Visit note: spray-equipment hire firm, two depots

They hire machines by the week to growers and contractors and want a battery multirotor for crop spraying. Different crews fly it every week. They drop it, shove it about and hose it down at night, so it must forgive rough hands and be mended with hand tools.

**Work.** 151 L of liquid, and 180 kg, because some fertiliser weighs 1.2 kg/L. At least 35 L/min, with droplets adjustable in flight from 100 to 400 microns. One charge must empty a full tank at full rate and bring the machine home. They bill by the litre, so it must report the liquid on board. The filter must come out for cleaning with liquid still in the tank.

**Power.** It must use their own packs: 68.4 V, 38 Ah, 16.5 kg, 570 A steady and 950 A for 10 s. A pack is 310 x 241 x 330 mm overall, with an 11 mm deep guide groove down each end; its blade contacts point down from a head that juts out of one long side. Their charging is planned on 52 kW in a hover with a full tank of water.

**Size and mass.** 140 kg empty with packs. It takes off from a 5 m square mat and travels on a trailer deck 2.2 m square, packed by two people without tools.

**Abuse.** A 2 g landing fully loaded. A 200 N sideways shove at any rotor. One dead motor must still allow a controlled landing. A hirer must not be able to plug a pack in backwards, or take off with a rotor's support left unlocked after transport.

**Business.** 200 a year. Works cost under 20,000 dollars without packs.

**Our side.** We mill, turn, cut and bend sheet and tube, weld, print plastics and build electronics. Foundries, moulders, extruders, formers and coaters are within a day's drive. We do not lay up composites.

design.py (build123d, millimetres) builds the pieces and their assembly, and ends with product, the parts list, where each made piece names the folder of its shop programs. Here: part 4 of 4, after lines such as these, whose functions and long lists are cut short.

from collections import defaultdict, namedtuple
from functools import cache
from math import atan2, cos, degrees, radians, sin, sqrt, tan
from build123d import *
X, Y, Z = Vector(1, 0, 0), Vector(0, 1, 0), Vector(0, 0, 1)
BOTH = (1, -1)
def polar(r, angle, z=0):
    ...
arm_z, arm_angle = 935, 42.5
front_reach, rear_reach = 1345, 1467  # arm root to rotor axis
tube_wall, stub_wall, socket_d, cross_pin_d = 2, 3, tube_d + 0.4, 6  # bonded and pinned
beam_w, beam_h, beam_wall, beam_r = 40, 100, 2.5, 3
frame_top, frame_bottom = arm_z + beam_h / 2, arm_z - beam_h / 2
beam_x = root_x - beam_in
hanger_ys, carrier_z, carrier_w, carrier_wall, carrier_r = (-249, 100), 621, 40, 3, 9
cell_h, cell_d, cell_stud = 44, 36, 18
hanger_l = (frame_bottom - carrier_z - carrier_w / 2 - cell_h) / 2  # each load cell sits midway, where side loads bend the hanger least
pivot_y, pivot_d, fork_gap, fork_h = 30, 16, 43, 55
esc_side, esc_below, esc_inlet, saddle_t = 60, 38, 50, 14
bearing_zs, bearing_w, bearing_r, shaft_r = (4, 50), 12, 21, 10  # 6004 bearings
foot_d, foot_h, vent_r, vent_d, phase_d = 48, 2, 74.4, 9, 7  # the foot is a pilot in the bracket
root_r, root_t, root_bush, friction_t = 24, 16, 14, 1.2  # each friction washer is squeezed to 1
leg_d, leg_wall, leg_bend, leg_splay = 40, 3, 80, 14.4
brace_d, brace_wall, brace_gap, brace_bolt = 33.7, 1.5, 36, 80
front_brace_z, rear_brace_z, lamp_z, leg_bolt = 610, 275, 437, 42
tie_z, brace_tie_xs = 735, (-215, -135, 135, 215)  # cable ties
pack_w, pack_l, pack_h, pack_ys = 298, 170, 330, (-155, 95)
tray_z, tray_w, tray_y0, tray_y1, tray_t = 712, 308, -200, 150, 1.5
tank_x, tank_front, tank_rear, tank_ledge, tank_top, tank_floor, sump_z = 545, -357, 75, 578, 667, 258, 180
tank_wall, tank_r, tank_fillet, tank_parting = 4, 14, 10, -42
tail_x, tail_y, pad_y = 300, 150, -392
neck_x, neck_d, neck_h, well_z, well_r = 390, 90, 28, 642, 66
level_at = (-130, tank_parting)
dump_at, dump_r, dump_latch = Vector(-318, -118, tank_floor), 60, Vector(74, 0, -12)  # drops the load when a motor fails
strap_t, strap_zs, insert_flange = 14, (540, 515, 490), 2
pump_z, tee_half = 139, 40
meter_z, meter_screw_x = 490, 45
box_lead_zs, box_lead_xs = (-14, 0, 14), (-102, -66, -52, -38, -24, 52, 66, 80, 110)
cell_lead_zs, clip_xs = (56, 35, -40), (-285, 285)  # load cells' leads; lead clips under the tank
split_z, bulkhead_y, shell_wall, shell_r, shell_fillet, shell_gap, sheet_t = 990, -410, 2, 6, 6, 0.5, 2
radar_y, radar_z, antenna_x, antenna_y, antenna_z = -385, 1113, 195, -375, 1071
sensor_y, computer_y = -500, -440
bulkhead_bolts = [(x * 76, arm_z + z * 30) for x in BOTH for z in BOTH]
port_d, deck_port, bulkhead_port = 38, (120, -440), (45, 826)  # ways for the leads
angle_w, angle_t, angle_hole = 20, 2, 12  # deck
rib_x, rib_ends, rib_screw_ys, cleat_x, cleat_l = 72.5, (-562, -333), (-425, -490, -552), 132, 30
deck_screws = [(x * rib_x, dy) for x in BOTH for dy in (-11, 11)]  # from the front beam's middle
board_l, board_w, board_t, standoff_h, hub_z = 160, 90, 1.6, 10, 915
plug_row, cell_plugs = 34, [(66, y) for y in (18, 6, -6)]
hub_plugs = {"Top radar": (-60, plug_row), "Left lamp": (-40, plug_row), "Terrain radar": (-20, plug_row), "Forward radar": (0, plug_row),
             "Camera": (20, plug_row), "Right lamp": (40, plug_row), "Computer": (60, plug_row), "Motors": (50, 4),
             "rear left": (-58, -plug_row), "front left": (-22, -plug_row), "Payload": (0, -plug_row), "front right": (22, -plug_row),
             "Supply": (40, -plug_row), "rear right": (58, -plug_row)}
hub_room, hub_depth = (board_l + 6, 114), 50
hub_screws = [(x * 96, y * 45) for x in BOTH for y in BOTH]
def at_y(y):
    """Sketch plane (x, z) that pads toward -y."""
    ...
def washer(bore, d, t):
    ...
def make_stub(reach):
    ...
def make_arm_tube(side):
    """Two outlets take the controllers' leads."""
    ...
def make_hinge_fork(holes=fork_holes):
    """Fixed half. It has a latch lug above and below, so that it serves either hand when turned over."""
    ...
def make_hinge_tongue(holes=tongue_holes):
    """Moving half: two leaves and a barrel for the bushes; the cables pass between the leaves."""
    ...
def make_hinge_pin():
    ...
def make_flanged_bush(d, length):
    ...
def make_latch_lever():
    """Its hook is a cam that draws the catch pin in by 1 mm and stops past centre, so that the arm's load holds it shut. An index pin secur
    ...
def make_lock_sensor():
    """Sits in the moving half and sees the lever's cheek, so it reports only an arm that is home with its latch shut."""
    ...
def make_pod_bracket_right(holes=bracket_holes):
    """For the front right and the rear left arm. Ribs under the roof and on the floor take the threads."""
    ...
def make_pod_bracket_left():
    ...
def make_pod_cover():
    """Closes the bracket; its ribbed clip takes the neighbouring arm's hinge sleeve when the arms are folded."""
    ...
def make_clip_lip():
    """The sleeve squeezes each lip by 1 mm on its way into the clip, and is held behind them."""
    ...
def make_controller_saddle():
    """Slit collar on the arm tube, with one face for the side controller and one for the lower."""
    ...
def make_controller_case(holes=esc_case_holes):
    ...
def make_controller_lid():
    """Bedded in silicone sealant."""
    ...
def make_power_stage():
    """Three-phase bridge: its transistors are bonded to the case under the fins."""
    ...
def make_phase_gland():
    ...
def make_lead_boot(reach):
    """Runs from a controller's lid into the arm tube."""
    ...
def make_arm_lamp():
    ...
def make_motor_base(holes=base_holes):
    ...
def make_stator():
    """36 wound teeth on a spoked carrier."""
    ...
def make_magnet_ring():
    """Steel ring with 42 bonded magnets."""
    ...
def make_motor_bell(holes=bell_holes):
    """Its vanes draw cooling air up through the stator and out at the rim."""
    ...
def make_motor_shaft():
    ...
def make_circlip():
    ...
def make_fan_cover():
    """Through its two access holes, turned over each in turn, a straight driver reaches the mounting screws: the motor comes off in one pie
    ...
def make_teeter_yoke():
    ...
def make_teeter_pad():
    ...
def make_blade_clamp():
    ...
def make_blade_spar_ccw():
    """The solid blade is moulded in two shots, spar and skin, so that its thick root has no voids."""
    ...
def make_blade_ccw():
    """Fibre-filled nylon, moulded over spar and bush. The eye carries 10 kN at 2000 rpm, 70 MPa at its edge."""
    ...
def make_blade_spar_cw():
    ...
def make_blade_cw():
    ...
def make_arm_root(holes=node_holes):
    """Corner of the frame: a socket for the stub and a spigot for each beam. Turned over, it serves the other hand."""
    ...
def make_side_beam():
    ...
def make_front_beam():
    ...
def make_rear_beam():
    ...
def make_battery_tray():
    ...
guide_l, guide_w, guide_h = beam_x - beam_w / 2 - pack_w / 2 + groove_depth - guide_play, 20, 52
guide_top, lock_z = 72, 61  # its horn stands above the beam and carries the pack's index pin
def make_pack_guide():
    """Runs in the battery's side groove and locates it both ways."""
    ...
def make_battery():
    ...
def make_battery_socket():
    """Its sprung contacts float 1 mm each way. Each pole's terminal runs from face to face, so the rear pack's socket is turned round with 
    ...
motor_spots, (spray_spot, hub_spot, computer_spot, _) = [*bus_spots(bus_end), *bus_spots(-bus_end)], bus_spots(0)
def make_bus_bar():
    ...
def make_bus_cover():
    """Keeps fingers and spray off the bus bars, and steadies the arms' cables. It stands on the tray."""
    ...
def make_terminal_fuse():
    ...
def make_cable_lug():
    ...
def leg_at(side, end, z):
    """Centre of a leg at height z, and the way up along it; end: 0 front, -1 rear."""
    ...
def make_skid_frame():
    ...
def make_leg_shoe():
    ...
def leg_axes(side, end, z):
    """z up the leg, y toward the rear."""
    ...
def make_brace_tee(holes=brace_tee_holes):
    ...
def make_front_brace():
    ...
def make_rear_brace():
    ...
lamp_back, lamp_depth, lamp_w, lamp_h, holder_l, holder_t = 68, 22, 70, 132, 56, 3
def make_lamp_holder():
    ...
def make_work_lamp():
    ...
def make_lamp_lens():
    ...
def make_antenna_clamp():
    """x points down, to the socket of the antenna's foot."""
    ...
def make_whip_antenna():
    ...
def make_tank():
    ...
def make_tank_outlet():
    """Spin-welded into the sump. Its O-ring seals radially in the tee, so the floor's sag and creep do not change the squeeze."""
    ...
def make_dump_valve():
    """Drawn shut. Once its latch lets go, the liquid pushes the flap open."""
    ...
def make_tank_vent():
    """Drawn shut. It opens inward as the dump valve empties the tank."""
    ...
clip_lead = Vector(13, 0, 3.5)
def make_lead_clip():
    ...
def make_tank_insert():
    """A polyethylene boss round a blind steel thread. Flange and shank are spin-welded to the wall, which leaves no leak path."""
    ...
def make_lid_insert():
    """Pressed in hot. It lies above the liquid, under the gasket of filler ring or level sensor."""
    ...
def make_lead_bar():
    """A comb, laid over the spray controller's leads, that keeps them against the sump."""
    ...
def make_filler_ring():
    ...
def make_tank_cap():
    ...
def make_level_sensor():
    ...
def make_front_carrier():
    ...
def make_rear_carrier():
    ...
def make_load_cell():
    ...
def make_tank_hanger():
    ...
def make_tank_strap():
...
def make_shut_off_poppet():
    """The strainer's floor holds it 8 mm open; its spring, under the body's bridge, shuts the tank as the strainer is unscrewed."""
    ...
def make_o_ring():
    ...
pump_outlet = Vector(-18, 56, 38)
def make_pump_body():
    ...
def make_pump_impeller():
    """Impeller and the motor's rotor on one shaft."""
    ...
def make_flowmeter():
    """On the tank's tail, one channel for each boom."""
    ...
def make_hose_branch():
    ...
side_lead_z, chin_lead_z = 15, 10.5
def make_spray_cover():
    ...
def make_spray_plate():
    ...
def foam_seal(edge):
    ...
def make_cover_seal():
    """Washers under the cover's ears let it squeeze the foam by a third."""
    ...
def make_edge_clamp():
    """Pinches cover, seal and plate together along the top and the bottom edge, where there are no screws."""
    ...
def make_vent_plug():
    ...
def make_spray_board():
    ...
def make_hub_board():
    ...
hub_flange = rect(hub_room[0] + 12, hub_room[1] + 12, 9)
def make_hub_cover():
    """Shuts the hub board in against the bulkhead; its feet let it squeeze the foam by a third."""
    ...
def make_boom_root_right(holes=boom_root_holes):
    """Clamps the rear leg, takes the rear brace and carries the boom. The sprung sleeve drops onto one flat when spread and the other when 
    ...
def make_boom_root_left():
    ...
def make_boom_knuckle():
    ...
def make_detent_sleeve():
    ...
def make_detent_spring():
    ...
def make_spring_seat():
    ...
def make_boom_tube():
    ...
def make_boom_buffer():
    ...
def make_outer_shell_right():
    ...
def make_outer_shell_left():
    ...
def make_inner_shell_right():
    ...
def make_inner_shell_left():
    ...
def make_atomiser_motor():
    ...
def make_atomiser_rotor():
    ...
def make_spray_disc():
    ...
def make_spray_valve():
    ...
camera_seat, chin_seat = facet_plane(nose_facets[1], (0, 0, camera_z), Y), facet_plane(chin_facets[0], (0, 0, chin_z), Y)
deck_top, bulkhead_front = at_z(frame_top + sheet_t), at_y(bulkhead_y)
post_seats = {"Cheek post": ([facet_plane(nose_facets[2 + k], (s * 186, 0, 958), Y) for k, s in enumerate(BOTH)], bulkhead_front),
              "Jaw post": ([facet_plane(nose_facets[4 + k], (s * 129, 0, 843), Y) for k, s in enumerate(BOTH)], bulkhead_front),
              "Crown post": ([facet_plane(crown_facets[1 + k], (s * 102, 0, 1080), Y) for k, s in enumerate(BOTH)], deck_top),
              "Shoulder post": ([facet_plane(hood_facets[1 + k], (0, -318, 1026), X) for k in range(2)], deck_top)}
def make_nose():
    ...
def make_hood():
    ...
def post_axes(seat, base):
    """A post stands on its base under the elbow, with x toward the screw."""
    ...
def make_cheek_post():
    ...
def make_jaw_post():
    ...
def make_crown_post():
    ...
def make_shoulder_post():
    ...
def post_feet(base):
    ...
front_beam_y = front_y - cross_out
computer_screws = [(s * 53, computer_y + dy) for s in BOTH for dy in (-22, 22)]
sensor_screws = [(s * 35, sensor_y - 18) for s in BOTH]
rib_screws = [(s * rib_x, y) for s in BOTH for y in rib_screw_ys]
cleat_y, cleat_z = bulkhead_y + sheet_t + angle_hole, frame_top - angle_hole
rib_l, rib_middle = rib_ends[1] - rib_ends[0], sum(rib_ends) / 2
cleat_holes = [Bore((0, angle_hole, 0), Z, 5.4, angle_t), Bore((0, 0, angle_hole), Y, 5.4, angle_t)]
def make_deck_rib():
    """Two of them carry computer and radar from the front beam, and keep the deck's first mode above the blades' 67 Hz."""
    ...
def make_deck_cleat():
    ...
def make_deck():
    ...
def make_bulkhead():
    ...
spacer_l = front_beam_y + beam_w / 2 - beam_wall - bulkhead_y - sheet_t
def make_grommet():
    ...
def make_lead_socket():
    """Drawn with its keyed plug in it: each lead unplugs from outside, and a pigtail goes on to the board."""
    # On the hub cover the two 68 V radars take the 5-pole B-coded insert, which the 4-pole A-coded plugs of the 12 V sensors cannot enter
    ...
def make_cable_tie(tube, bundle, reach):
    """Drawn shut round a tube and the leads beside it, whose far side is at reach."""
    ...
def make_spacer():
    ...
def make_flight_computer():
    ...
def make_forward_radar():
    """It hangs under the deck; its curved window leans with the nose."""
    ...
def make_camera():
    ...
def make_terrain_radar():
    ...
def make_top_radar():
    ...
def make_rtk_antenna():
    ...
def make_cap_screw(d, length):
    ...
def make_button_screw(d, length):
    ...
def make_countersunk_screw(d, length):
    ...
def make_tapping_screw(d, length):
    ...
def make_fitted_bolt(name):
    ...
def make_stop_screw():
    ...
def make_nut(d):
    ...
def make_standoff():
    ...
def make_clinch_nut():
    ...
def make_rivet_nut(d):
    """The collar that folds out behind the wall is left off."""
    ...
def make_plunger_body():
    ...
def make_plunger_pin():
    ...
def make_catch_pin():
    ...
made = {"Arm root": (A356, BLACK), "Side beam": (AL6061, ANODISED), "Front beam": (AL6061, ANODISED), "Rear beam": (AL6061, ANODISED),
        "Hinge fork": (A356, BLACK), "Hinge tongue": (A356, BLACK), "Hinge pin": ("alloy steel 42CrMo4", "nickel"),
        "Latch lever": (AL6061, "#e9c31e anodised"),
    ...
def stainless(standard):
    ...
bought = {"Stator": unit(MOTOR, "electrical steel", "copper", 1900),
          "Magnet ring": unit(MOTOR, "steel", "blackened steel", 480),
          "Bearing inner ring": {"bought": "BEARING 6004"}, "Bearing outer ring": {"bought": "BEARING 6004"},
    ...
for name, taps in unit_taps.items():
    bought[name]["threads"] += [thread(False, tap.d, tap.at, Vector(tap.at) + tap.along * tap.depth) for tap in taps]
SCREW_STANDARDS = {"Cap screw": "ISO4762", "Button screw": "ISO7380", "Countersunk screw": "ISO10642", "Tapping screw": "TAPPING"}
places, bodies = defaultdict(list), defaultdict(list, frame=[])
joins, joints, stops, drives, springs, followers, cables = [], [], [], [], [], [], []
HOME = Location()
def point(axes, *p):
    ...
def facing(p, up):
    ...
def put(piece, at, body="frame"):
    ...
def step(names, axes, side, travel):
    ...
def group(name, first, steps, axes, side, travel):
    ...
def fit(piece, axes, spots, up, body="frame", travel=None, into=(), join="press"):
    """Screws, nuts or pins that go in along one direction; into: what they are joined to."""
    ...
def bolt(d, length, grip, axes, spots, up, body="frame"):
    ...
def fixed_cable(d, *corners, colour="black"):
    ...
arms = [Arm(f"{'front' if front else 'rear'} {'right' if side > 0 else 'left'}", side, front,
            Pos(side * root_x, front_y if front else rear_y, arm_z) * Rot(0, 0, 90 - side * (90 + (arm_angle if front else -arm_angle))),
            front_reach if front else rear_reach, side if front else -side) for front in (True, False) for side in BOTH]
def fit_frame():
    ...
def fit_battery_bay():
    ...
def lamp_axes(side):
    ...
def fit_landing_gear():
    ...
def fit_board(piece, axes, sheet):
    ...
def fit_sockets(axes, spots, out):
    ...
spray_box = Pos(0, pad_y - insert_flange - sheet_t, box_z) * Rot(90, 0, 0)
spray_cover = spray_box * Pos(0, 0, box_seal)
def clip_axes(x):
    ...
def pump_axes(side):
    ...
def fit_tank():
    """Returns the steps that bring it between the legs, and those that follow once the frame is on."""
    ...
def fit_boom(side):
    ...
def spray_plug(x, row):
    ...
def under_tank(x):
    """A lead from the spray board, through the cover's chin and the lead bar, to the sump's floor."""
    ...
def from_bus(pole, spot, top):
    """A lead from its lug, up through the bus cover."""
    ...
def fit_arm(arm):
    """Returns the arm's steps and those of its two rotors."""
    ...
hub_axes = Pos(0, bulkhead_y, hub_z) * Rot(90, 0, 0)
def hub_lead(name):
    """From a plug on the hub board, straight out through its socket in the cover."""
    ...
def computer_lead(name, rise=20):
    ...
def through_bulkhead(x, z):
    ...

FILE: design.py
def fit_canopy():
    def posts(base):
        names = [put(name, post_axes(seat, on)[0].location) for name, (seats, on) in post_seats.items() if on is base for seat in seats]
        return [step(names, HOME, base.z_dir, 20),
                fit("Tapping screw 3.5x13", HOME, [p - base.z_dir * sheet_t for p in post_feet(base)], -base.z_dir)]

    def grommets(sheet, axes, port):
        return fit("Grommet", axes, [(s * port[0], port[1], 0) for s in BOTH], Z, into=[sheet + "-1"])

    def screws(base):
        return [fit("Tapping screw 3.5x13", HOME, [seat.origin], seat.z_dir) for seats, on in post_seats.values() if on is base for seat in seats]

    deck_axes, bulkhead_axes = Pos(0, 0, frame_top), at_y(bulkhead_y + sheet_t).location
    deck = [fit("Clinch nut", deck_axes, [(x, y, 0) for x, y in computer_screws + rib_screws], -Z, into=["Deck-1"]), grommets("Deck", deck_axes, deck_port),
            step([put("Deck rib", Pos(s * rib_x + angle_hole, rib_middle, frame_top + sheet_t) * Rot(0, 0, 90)) for s in BOTH], HOME, Z, 30),
            fit("Button screw M4x10", HOME, [(x, y, frame_top + sheet_t + angle_t) for x, y in rib_screws], Z),
            *posts(deck_top), step(put("Forward radar", HOME), HOME, -Z, 20),
            fit("Button screw M4x10", HOME, [(x, y, frame_top + sheet_t) for x, y in sensor_screws], Z),
            step(put("Flight computer", Pos(0, computer_y, frame_top + sheet_t)), HOME, Z, 100),
            fit("Button screw M4x10", HOME, [(x, y, frame_top + sheet_t + 4) for x, y in computer_screws], Z)]
    nose = [each for piece, seat in (("Camera", camera_seat), ("Terrain radar", chin_seat))
            for each in (step(put(piece, seat.location), seat.location, Z, 20),
                         fit("Cap screw M3x6", seat.location, [(s * 18, 0, -shell_wall) for s in BOTH], -Z))]
    antennas = [Vector(s * antenna_x, antenna_y, antenna_z) for s in BOTH]
    hood = [step(put("Top radar", Pos(0, radar_y, radar_z)), HOME, Z, 20),
            fit("Cap screw M5x12", HOME, [(s * 36, radar_y, radar_z - shell_wall) for s in BOTH], -Z),
            fit("RTK antenna", HOME, antennas, Z), fit("Nut M12", HOME, [p - Z * shell_wall for p in antennas], -Z)]
    standoffs, *board = fit_board("Hub board", hub_axes, "Bulkhead-1")
    cleats = []
    for s in BOTH:
        at = Pos(s * cleat_x, bulkhead_y + sheet_t, frame_top) * Rot(0, 180, 0)
        cleat = put("Deck cleat", at)
        nuts = [fit("Clinch nut", at, [Vector(hole.at) + hole.along * angle_t], hole.along, travel=3, into=[cleat]) for hole in cleat_holes]
        cleats += [*group(cleat.lower(), cleat, nuts, HOME, Y, 20), fit("Button screw M4x8", HOME, [(s * cleat_x, bulkhead_y, cleat_z)], -Y)]
    joins.append(["Hub seal-1", "Bulkhead-1", "glue"])
    board += [step(put("Hub seal", hub_axes), HOME, -Y, 20),
              *group("hub cover", put("Hub cover", hub_axes), fit_sockets(hub_axes, [(*p, hub_depth) for p in hub_plugs.values()], Z), HOME, -Y, 40),
              fit("Button screw M4x10", hub_axes, [(x, y, 5) for x, y in hub_screws], Z)]
    return [fit("Spacer", HOME, [(x, bulkhead_y + sheet_t + spacer_l, z) for x, z in bulkhead_bolts], -Y, travel=45),
            *group("bulkhead", put("Bulkhead", bulkhead_axes),
                   [grommets("Bulkhead", bulkhead_axes, bulkhead_port), standoffs, *posts(bulkhead_front), *cleats,
                    fit("Clinch nut", hub_axes, [(x, y, -sheet_t) for x, y in hub_screws], -Z, into=["Bulkhead-1"])], HOME, -Y, 60),
            *bolt(5, 85, sheet_t + spacer_l + beam_wall, HOME, [(x, bulkhead_y, z) for x, z in bulkhead_bolts], -Y),
            *board, *group("deck", put("Deck", deck_axes), deck, HOME, Z, 120),
            fit("Button screw M4x12", HOME, [(x, front_beam_y + y, frame_top + sheet_t + angle_t) for x, y in deck_screws], Z),
            fit("Button screw M4x8", HOME, [(s * cleat_x, cleat_y, frame_top + sheet_t) for s in BOTH], Z),
            *group("nose", put("Nose", HOME), nose, HOME, -Y, 230), *screws(bulkhead_front), *group("hood", put("Hood", HOME), hood, HOME, Z, 130),
            *screws(deck_top)]


def fit_batteries():
    packs = [put("Battery", Pos(0, y, tray_z + tray_t) * Rot(0, 0, 180 * k)) for k, y in enumerate(pack_ys)]
    steps = [step(packs, HOME, Z, 350)]
    for s in BOTH:
        for y in pack_ys:
            nose = facing((s * (beam_x - beam_w / 2 - guide_l), y, arm_z + lock_z), X * -s)
            steps.append(step([put("Plunger body", nose), put("Plunger pin", nose)], nose, -Z, 27))
    return steps


def along_leg(side, angle):
    """Two places on a front leg, below and above its tie, and one clear of the shoe."""
    out = polar(1, 270 - side * (45 - angle))
    return [leg_axes(side, 0, z).from_local_coords(out * r) for z, r in ((tie_z - 22, 22.7), (tie_z + 22, 22.7), (tie_z + 65, 45))]


def fit_ties():
    brace = leg_at(1, -1, rear_brace_z)[0]
    ties = [*[(put("Leg tie", leg_axes(s, 0, tie_z).location * Rot(0, 0, 270 - s * 45)), f"Skid frame-{k}") for k, s in enumerate(BOTH, 1)],
            *[(put("Brace tie", Plane((x, brace.Y, brace.Z), Y, X).location), "Rear brace-1") for x in brace_tie_xs]]
    joins.extend([tie, tube, "tie"] for tie, tube in ties)
    return [{"put": [tie for tie, _ in ties], "in_place": "tied"}]


def wire_body():
    def up_through_deck(x, y=deck_port[1]):
        return [(x, y, 940), (x, y, top + 14)]

    def down_leg(side, k):
        """From behind the bulkhead, down a front leg and into the spray controller's side."""
        z = box_lead_zs[1 + k]
        return [*along_leg(side, -14 * k)[::-1], *[leg_at(side, 0, h)[0] + Vector(-side * (34 + 7 * k), -28, 0) for h in (670, 500)],
                point(spray_cover, side * 235, z, side_lead_z), point(spray_cover, side * 120, z, side_lead_z), spray_plug(60 * side + 5 * k - 2.5, 1)]

    top = frame_top + sheet_t + 40
    for pole, (colour, k) in enumerate((("black", -1), ("red", 1))):
        ends = [(spray_spot, 5, [(170, -350, 840), *down_leg(1, pole)]),
                (hub_spot, 4, [*through_bulkhead(45 + 2.5 * k, -10)[::-1], *hub_lead("Supply")[::-1]]),
                (computer_spot, 3, [*through_bulkhead(45 + 2 * k, -2)[:0:-1], (112, -450 + 2 * k, 880), *up_through_deck(112, deck_port[1] + 2 * k),
                                    *computer_lead("Supply", 28)[::-1]])]
        for n, (spot, d, end) in enumerate(ends):
            x, z = 166 + 7 * n, 967 + 2.5 * k
            start = from_bus(pole, spot, z)
            fixed_cable(d, *start, (x, start[-1][1], z), (x, -245, z), (100 + 7 * n, -290, 850 + 3 * k), *end, colour=colour if n else "black")
        fixed_cable(5, *hub_lead("Payload"), *through_bulkhead(-45 - 4 * k, 0), *down_leg(-1, pole))
    for name, y in (("Computer", -447), ("Motors", -439)):
        fixed_cable(5, *hub_lead(name), (deck_port[0], -485, 925), *up_through_deck(deck_port[0], y), *computer_lead(name, 34)[::-1])
    fixed_cable(4, *hub_lead("Top radar"), (-deck_port[0], -485, 925), *up_through_deck(-deck_port[0]), (0, radar_y, top + 50), (0, radar_y, radar_z))
    fixed_cable(4, hub_lead("Forward radar")[0], (0, sensor_y, hub_z + plug_row))
    for name, seat in (("Camera", camera_seat), ("Terrain radar", chin_seat)):
        fixed_cable(3, *hub_lead(name), (hub_plugs[name][0] / 2, -495, 865), seat.origin - seat.z_dir * 25, seat.origin)
    fixed_cable(3, camera_seat.origin, camera_seat.origin - camera_seat.z_dir * 25, (-105, -490, 875), *up_through_deck(-112),
                *computer_lead("Camera", 28)[::-1])  # video
    # Load cells: a lead to each front one, and one through both rear ones
    cell_z, (front, rear), r = frame_bottom - hanger_l - cell_h / 2, hanger_ys, cell_d / 2
    for k, (z, (x, y)) in enumerate(zip(cell_lead_zs, ((-beam_x, front), (beam_x, front), (beam_x, rear)))):
        lane = 226 + 8 * k
        fixed_cable(4, point(spray_box, *cell_plugs[k], standoff_h + board_t + 7), point(spray_cover, 120, z, side_lead_z),
                    point(spray_cover, lane, z, side_lead_z), (lane, -416, 650), (lane, -320, 690), (x, y - 60, 690), (x, y - 50, cell_z), (x, y - r, cell_z))
    fixed_cable(4, *[(s * beam_x, rear + y, z) for s in BOTH for y, z in ((r, cell_z), (50, cell_z), (50, 695))[::s]])
    for s, word in zip(BOTH, ("Right", "Left")):
        fixed_cable(3, *computer_lead(word + " antennas"), (s * 120, antenna_y, top + 5), (s * antenna_x, antenna_y, top - 5),
                    (s * antenna_x, antenna_y, antenna_z - 12))
        behind = [*along_leg(s, 14)[::-1], leg_at(s, 0, 670)[0] + Vector(-s * 22, -32, 0)]
        fixed_cable(4, *hub_lead(word + " lamp"), *through_bulkhead(s * 56, 0), *behind, point(lamp_axes(s), -45, 0, 90),
                    point(lamp_axes(s), -45, 0, 48), point(lamp_axes(s), -lamp_back, 0, 48))
        stub = arms[s < 0]
        fixed_cable(3, *computer_lead(word + " antennas", 12), (s * 126, -434, top + 12), (s * 110, -440, 900), (s * 95, -440, 832),
                    *through_bulkhead(s * 34, 0)[1:], (s * 150, -392, 870),
                    point(stub.axes, 70, 0, -62), point(stub.axes, stub.reach - 1240, 0, -56), point(stub.axes, stub.reach - 1234, 0, -44),
                    point(stub.axes, stub.reach - 1208, 0, -44))
        # Pump hose to the flowmeter, and pump lead
        outlet, meter = point(pump_axes(s), pump_outlet), Vector(s * 18, tail_y + insert_flange + 22, meter_z - 70)
        fixed_cable(16, outlet, (outlet.X, 110, outlet.Z), meter - Z * 110, meter, colour="white")
        fixed_cable(5, *under_tank(box_lead_xs[-1 if s > 0 else 0]), (s * 160, -90, sump_z - 5), (s * 165, tank_parting - 24, pump_z + 22))
        # Leads to the level sensor (left) and the flowmeter (right)
        start = [spray_plug(s * 15, 1), point(spray_cover, s * 120, box_lead_zs[0], 14), point(spray_cover, s * 235, box_lead_zs[0], 14),
                 (s * 298, -385, 360), *[point(clip_axes(s * clip_xs[1]), clip_lead + Y * (s * y)) for y in (36, -40)], (s * 290, -240, 250)]
        if s < 0:  # the level sensor's lead also serves the dump valve's latch, on its way
            latch = dump_at + dump_latch
            fixed_cable(5, *start, latch - Y * 80, latch - Y * 15)
            start = [latch + Y * 15]
        fixed_cable(5, *start, (s * 270, 10, 250), *([(200, 165, 400), (60, 175, 460), (34, 175, 460)] if s > 0 else [(-200, 165, 400), (level_at[0], 165, 690),
                                                                                                  (level_at[0], level_at[1] + 20, 690)]))
    # The flowmeter's second channel
    fixed_cable(4, *under_tank(box_lead_xs[4]), (-82, -112, sump_z - 2.5), (-82, 44, sump_z - 2.5), (-82, 44, 285), (-60, 175, 410), (-60, 175, 460),
                (-34, 175, 460))


def assemble():
    frame = [{"group": "centre frame", "steps": [*fit_frame(), *fit_battery_bay()]}, step("@centre frame", HOME, Z, 200)]
    (gear, gear_bolts), (tank, pumps) = fit_landing_gear(), fit_tank()
    order, rotors = [*gear, *tank, *frame, *gear_bolts, *pumps, *fit_boom(1), *fit_boom(-1)], []
    for arm in arms:
        steps, blades = fit_arm(arm)
        order, rotors = order + steps, rotors + blades
    wire_body()
    return [*order, *fit_canopy(), *fit_ties(), *rotors, *fit_batteries()]


def copies(name, piece):
    return [at * piece for at in places[name]]


if __name__ == "__main__":
    order = assemble()
    assembly = Compound(children=[
        *copies("Arm root", make_arm_root()),  # Arm root
        *copies("Side beam", make_side_beam()),  # Side beam
        *copies("Front beam", make_front_beam()),  # Front beam
        *copies("Rear beam", make_rear_beam()),  # Rear beam
        *copies("Front stub", make_stub(front_reach)),  # Front stub
        *copies("Rear stub", make_stub(rear_reach)),  # Rear stub
        *copies("Arm tube", make_arm_tube(1)),  # Arm tube
        *copies("Left arm tube", make_arm_tube(-1)),  # Left arm tube
        *copies("Hinge fork", make_hinge_fork()),  # Hinge fork
        *copies("Hinge tongue", make_hinge_tongue()),  # Hinge tongue
        *copies("Hinge pin", make_hinge_pin()),  # Hinge pin
        *copies("Latch lever", make_latch_lever()),  # Latch lever
        *copies("Pod bracket right", make_pod_bracket_right()),  # Pod bracket right
        *copies("Pod bracket left", make_pod_bracket_left()),  # Pod bracket left
        *copies("Pod cover", make_pod_cover()),  # Pod cover
        *copies("Controller saddle", make_controller_saddle()),  # Controller saddle
        *copies("Controller case", make_controller_case()),  # Controller case
        *copies("Controller lid", make_controller_lid()),  # Controller lid
        *copies("Motor base", make_motor_base()),  # Motor base
        *copies("Motor bell", make_motor_bell()),  # Motor bell
        *copies("Motor shaft", make_motor_shaft()),  # Motor shaft
        *copies("Fan cover", make_fan_cover()),  # Fan cover
        *copies("Teeter yoke", make_teeter_yoke()),  # Teeter yoke
        *copies("Blade clamp", make_blade_clamp()),  # Blade clamp
        *copies("Blade CCW", make_blade_ccw()),  # Blade CCW
        *copies("Blade CW", make_blade_cw()),  # Blade CW
        *copies("Blade spar CCW", make_blade_spar_ccw()),  # Blade spar CCW
        *copies("Blade spar CW", make_blade_spar_cw()),  # Blade spar CW
        *copies("Battery tray", make_battery_tray()),  # Battery tray
        *copies("Pack guide", make_pack_guide()),  # Pack guide
        *copies("Bus bar", make_bus_bar()),  # Bus bar
        *copies("Bus cover", make_bus_cover()),  # Bus cover
        *copies("Skid frame", make_skid_frame()),  # Skid frame
        *copies("Leg shoe", make_leg_shoe()),  # Leg shoe
        *copies("Brace tee", make_brace_tee()),  # Brace tee
        *copies("Front brace", make_front_brace()),  # Front brace
        *copies("Rear brace", make_rear_brace()),  # Rear brace
        *copies("Lamp holder", make_lamp_holder()),  # Lamp holder
        *copies("Antenna clamp", make_antenna_clamp()),  # Antenna clamp
        *copies("Tank", make_tank()),  # Tank
        *copies("Front carrier", make_front_carrier()),  # Front carrier
        *copies("Rear carrier", make_rear_carrier()),  # Rear carrier
        *copies("Tank hanger", make_tank_hanger()),  # Tank hanger
        *copies("Tank strap", make_tank_strap()),  # Tank strap
        *copies("Lead bar", make_lead_bar()),  # Lead bar
        *copies("Pump tee", make_pump_tee()),  # Pump tee
        *copies("Spray cover", make_spray_cover()),  # Spray cover
        *copies("Spray plate", make_spray_plate()),  # Spray plate
        *copies("Spray board", make_spray_board()),  # Spray board
        *copies("Hub board", make_hub_board()),  # Hub board
        *copies("Boom root right", make_boom_root_right()),  # Boom root right
        *copies("Boom root left", make_boom_root_left()),  # Boom root left
        *copies("Boom knuckle", make_boom_knuckle()),  # Boom knuckle
        *copies("Detent sleeve", make_detent_sleeve()),  # Detent sleeve
        *copies("Detent spring", make_detent_spring()),  # Detent spring
        *copies("Spring seat", make_spring_seat()),  # Spring seat
        *copies("Boom tube", make_boom_tube()),  # Boom tube
        *copies("Outer shell right", make_outer_shell_right()),  # Outer shell right
        *copies("Outer shell left", make_outer_shell_left()),  # Outer shell left
        *copies("Inner shell right", make_inner_shell_right()),  # Inner shell right
        *copies("Inner shell left", make_inner_shell_left()),  # Inner shell left
        *copies("Spray disc", make_spray_disc()),  # Spray disc
        *copies("Nose", make_nose()),  # Nose
        *copies("Hood", make_hood()),  # Hood
        *copies("Deck", make_deck()),  # Deck
        *copies("Bulkhead", make_bulkhead()),  # Bulkhead
        *copies("Deck rib", make_deck_rib()),  # Deck rib
        *copies("Deck cleat", make_deck_cleat()),  # Deck cleat
        *copies("Hub cover", make_hub_cover()),  # Hub cover
        *copies("Cheek post", make_cheek_post()),  # Cheek post
        *copies("Jaw post", make_jaw_post()),  # Jaw post
        *copies("Crown post", make_crown_post()),  # Crown post
        *copies("Shoulder post", make_shoulder_post()),  # Shoulder post
        *copies("Stator", make_stator()),  # Stator
        *copies("Magnet ring", make_magnet_ring()),  # Magnet ring
        *copies("Bearing inner ring", washer(2 * shaft_r, 27, bearing_w)),  # Bearing inner ring
        *copies("Bearing outer ring", washer(27.2, 2 * bearing_r, bearing_w)),  # Bearing outer ring
        *copies("Circlip", make_circlip()),  # Circlip
        *copies("Teeter screw", make_fitted_bolt("Teeter screw")),  # Teeter screw
        *copies("Blade bolt", make_fitted_bolt("Blade bolt")),  # Blade bolt
        *copies("Latch bolt", make_fitted_bolt("Latch bolt")),  # Latch bolt
        *copies("Stop screw", make_stop_screw()),  # Stop screw
        *copies("Blade bush", washer(10.03, root_bush + 0.06, root_t)),  # Blade bush
        *copies("Teeter bush", make_flanged_bush(10, 12)),  # Teeter bush
        *copies("Clip lip", make_clip_lip()),  # Clip lip
        *copies("Phase sleeve", washer(phase_d, vent_d + 0.4, 14)),  # Phase sleeve
        *copies("Port sleeve", washer(16, 18.4, 9)),  # Port sleeve
        *copies("Friction washer", washer(10.2, 36, friction_t)),  # Friction washer
        *copies("Hinge bush", make_flanged_bush(pivot_d, 17)),  # Hinge bush
        *copies("Pin washer", washer(8.4, 24, 2)),  # Pin washer
        *copies("Catch pin", make_catch_pin()),  # Catch pin
        *copies("Plunger body", make_plunger_body()),  # Plunger body
        *copies("Plunger pin", make_plunger_pin()),  # Plunger pin
        *copies("Teeter pad", make_teeter_pad()),  # Teeter pad
        *copies("Wave washer", washer(8.4, 16, 0.5)),  # Wave washer
        *copies("Tube pin", washer(3.6, cross_pin_d, 75)),  # Tube pin
        *copies("Boom pin", washer(3.6, cross_pin_d, 30)),  # Boom pin
        *copies("Lock sensor", make_lock_sensor()),  # Lock sensor
        *copies("Power stage", make_power_stage()),  # Power stage
        *copies("Phase gland", make_phase_gland()),  # Phase gland
        *copies("Arm lamp", make_arm_lamp()),  # Arm lamp
        *copies("Battery", make_battery()),  # Battery
        *copies("Battery socket", make_battery_socket()),  # Battery socket
        *copies("Terminal fuse", make_terminal_fuse()),  # Terminal fuse
        *copies("Motor fuse", make_terminal_fuse()),  # Motor fuse
        *copies("Avionics fuse", make_terminal_fuse()),  # Avionics fuse
        *copies("Cable lug", make_cable_lug()),  # Cable lug
        *copies("Work lamp", make_work_lamp()),  # Work lamp
        *copies("Lamp lens", make_lamp_lens()),  # Lamp lens
        *copies("Whip antenna", make_whip_antenna()),  # Whip antenna
        *copies("Tank insert", make_tank_insert()),  # Tank insert
        *copies("Tank outlet", make_tank_outlet()),  # Tank outlet
        *copies("Dump valve", make_dump_valve()),  # Dump valve
        *copies("Tank vent", make_tank_vent()),  # Tank vent
        *copies("Lead clip", make_lead_clip()),  # Lead clip
        *copies("Load cell", make_load_cell()),  # Load cell
        *copies("Hose branch", make_hose_branch()),  # Hose branch
        *copies("Shut-off body", make_shut_off_body()),  # Shut-off body
        *copies("Shut-off poppet", make_shut_off_poppet()),  # Shut-off poppet
        *copies("Lid insert", make_lid_insert()),  # Lid insert
        *copies("Filler ring", make_filler_ring()),  # Filler ring
        *copies("Tank cap", make_tank_cap()),  # Tank cap
        *copies("Level sensor", make_level_sensor()),  # Level sensor
        *copies("Strainer", make_strainer()),  # Strainer
        *copies("O-ring", make_o_ring()),  # O-ring
        *copies("Pump body", make_pump_body()),  # Pump body
        *copies("Pump impeller", make_pump_impeller()),  # Pump impeller
        *copies("Flowmeter", make_flowmeter()),  # Flowmeter
        *copies("Vent plug", make_vent_plug()),  # Vent plug
        *copies("Boom buffer", make_boom_buffer()),  # Boom buffer
        *copies("Atomiser motor", make_atomiser_motor()),  # Atomiser motor
        *copies("Atomiser rotor", make_atomiser_rotor()),  # Atomiser rotor
        *copies("Spray valve", make_spray_valve()),  # Spray valve
        *copies("Flight computer", make_flight_computer()),  # Flight computer
        *copies("Forward radar", make_forward_radar()),  # Forward radar
        *copies("Top radar", make_top_radar()),  # Top radar
        *copies("Terrain radar", make_terrain_radar()),  # Terrain radar
        *copies("Camera", make_camera()),  # Camera
        *copies("RTK antenna", make_rtk_antenna()),  # RTK antenna
        *copies("Spacer", make_spacer()),  # Spacer
        *copies("Tray sleeve", washer(6.4, 12, beam_h - 2 * beam_wall - 0.1)),  # Tray sleeve
        *copies("Hanger sleeve", washer(10.5, 16, beam_h - 2 * beam_wall - 0.1)),  # Hanger sleeve
        *copies("Carrier sleeve", washer(10.5, 16, carrier_w - 2 * carrier_wall - 0.1)),  # Carrier sleeve
        *copies("Sealing washer", washer(6.4, 16, 1.5)),  # Sealing washer
        *copies("Grommet", make_grommet()),  # Grommet
        *copies("Lead socket", make_lead_socket()),  # Lead socket
        *copies("Socket ring", washer(8, 10, 3)),  # Socket ring
        *copies("Edge clamp", make_edge_clamp()),  # Edge clamp
        *copies("Hub seal", foam_seal(hub_flange)),  # Hub seal
        *copies("Cover seal", make_cover_seal()),  # Cover seal
        *copies("Leg tie", make_cable_tie(leg_d, 25, 26)),  # Leg tie
        *copies("Brace tie", make_cable_tie(brace_d, 22, 34.8)),  # Brace tie
        *copies("Long boot", make_lead_boot(esc_side)),  # Long boot
        *copies("Short boot", make_lead_boot(esc_below)),  # Short boot
        *copies("Standoff", make_standoff()),  # Standoff
        *copies("Clinch nut", make_clinch_nut()),  # Clinch nut
        *copies("Rivet nut M4", make_rivet_nut(4)),  # Rivet nut M4
        *copies("Rivet nut M5", make_rivet_nut(5)),  # Rivet nut M5
        *copies("Tray washer", washer(6.4, 18, 1.6)),  # Tray washer
        *copies("Washer M6", washer(6.4, 12, 1.6)),  # Washer M6
        *copies("Nut M12", make_nut(12)),  # Nut M12
        *copies("Nut M4", make_nut(4)),  # Nut M4
        *copies("Nut M5", make_nut(5)),  # Nut M5
        *copies("Nut M6", make_nut(6)),  # Nut M6
        *copies("Nut M8", make_nut(8)),  # Nut M8
        *copies("Nut M10", make_nut(10)),  # Nut M10
        *copies("Button screw M4x8", make_button_screw(4, 8)),  # Button screw M4x8
        *copies("Button screw M4x12", make_button_screw(4, 12)),  # Button screw M4x12
        *copies("Button screw M6x12", make_button_screw(6, 12)),  # Button screw M6x12
        *copies("Button screw M4x10", make_button_screw(4, 10)),  # Button screw M4x10
        *copies("Button screw M6x16", make_button_screw(6, 16)),  # Button screw M6x16
        *copies("Button screw M6x20", make_button_screw(6, 20)),  # Button screw M6x20
        *copies("Button screw M8x16", make_button_screw(8, 16)),  # Button screw M8x16
        *copies("Cap screw M10x120", make_cap_screw(10, 120)),  # Cap screw M10x120
        *copies("Cap screw M10x55", make_cap_screw(10, 55)),  # Cap screw M10x55
        *copies("Cap screw M10x60", make_cap_screw(10, 60)),  # Cap screw M10x60
        *copies("Cap screw M10x65", make_cap_screw(10, 65)),  # Cap screw M10x65
        *copies("Cap screw M3x6", make_cap_screw(3, 6)),  # Cap screw M3x6
        *copies("Cap screw M3x8", make_cap_screw(3, 8)),  # Cap screw M3x8
        *copies("Cap screw M4x16", make_cap_screw(4, 16)),  # Cap screw M4x16
        *copies("Cap screw M4x30", make_cap_screw(4, 30)),  # Cap screw M4x30
        *copies("Cap screw M4x40", make_cap_screw(4, 40)),  # Cap screw M4x40
        *copies("Cap screw M5x12", make_cap_screw(5, 12)),  # Cap screw M5x12
        *copies("Cap screw M5x25", make_cap_screw(5, 25)),  # Cap screw M5x25
        *copies("Cap screw M5x50", make_cap_screw(5, 50)),  # Cap screw M5x50
        *copies("Cap screw M5x85", make_cap_screw(5, 85)),  # Cap screw M5x85
        *copies("Cap screw M6x12", make_cap_screw(6, 12)),  # Cap screw M6x12
        *copies("Cap screw M6x120", make_cap_screw(6, 120)),  # Cap screw M6x120
        *copies("Cap screw M6x16", make_cap_screw(6, 16)),  # Cap screw M6x16
        *copies("Cap screw M6x60", make_cap_screw(6, 60)),  # Cap screw M6x60
        *copies("Cap screw M8x120", make_cap_screw(8, 120)),  # Cap screw M8x120
        *copies("Countersunk screw M6x25", make_countersunk_screw(6, 25)),  # Countersunk screw M6x25
        *copies("Tapping screw 3.5x13", make_tapping_screw(3.5, 13)),  # Tapping screw 3.5x13
        *copies("Tapping screw 4.2x16", make_tapping_screw(4.2, 16)),  # Tapping screw 4.2x16
    ])

    folds = [joint for joint in joints if joint["name"].endswith(("arm", "boom"))]
    stowed = {name: value for joint in folds for name, value in joint.get("after", {}).items()}
    levelled = {name: value for name, value in stowed.items() if name.endswith("teeter")}
    pins = {name: value for name, value in stowed.items() if name.endswith("detent")}

    def running(turns):
        return {drive["joint"]: 360 * turns for drive in drives}

    product = {
        "name": "Crop-spraying coaxial octocopter, 151 L",
        "yearly": 200,
        "pieces": {**{name: {"folder": name.lower().replace(" ", "_"), "material": material, "finish": finish}
                      for name, (material, finish) in made.items()}, **bought,
                   **{name: stainless(standard + name[len(kind):]) for name in places
                      for kind, standard in SCREW_STANDARDS.items() if name.startswith(kind)}},
        # Tank cap and strainer unscrew, and the packs lift out once their index pins are pulled; they and the poppet are listed with the frame
        "bodies": dict(bodies), "joins": joins, "joints": sorted(joints, key=lambda joint: joint["on"] != "frame"),
        "stops": stops, "followers": followers, "springs": springs, "drives": drives,
        # Main rail: two 18S packs, 68.4 V (78.3 full, 61 at the end), each 570 A and 950 for 10 s, with their own fuse and power switch > sockets > bus bars
        #   > for each motor a 250 A fuse, a 25 mm2 silicone pair and a 250 A power stage > 3 phase leads.
        #   Each pack gives 380 A in a full hover, 440 with 180 kg and 770 at full thrust and 62 V; an upper motor's pair then carries 105, 120 and 212 A.
        # Computer: bus bars > its own 10 A fuse > first input; hub board > 2 A > second input.
        # Hub: bus bars > 10 A fuse > hub board > a 1 A fuse for each radar and work lamp; fused 12 V > camera, terrain radar, lock sensors and arm lamps.
        # Spray: bus bars > 30 A fuse > spray board > 5 A for each pump (3.7 A) and 3 A for each atomiser (1.8 A), each with its own driver;
        #   fused 12 V > 4 valves, flowmeter, level sensor, dump valve's latch, 4 load cells.
        # Signals: four CAN lines from the computer: left motors and right motors (each from pod to pod, terminated there), sensors, payload.
        #   Each arm's lead also carries a PWM fallback for either stage. Camera and antennas: coaxial leads to the computer.
        # Stop: the power stages cut out when both CAN and PWM commands cease; the packs' switches isolate everything.
        "cables": cables,
        "order": order,
        "balances": True,
        "tools": [{"on": "Tank-1", "at": [0, -130, 450], "payload_kg": 180}],  # the rated lift; a tank of water is 151
        "carries": [{"on": ["Tank-1"], "newtons": 1770}],
        "show": [{"move": levelled | pins, "seconds": 0.3}, {"move": stowed, "seconds": 0.8}, {"move": {joint["name"]: 70 for joint in folds}, "seconds": 1},
                 {"move": {joint["name"]: 0 for joint in folds}, "seconds": 1},
                 {"move": {name: 0 for name in stowed if name not in levelled | pins}, "seconds": 0.8}, {"move": {name: 0 for name in pins}, "seconds": 0.2},
                 {"move": running(1), "seconds": 1}, {"move": running(6), "seconds": 2.5, "steady": True}],
        "spec": {"grams": 140000, "volts": 68.4, "watts": 52000,
                 "flows": [{"of": "water", "bar": 0.05, "in": [neck_x, tank_parting, well_z], "out": list(point(pump_axes(s), pump_outlet - Y * 3)),
                            "bore": 8} for s in BOTH]},
    }
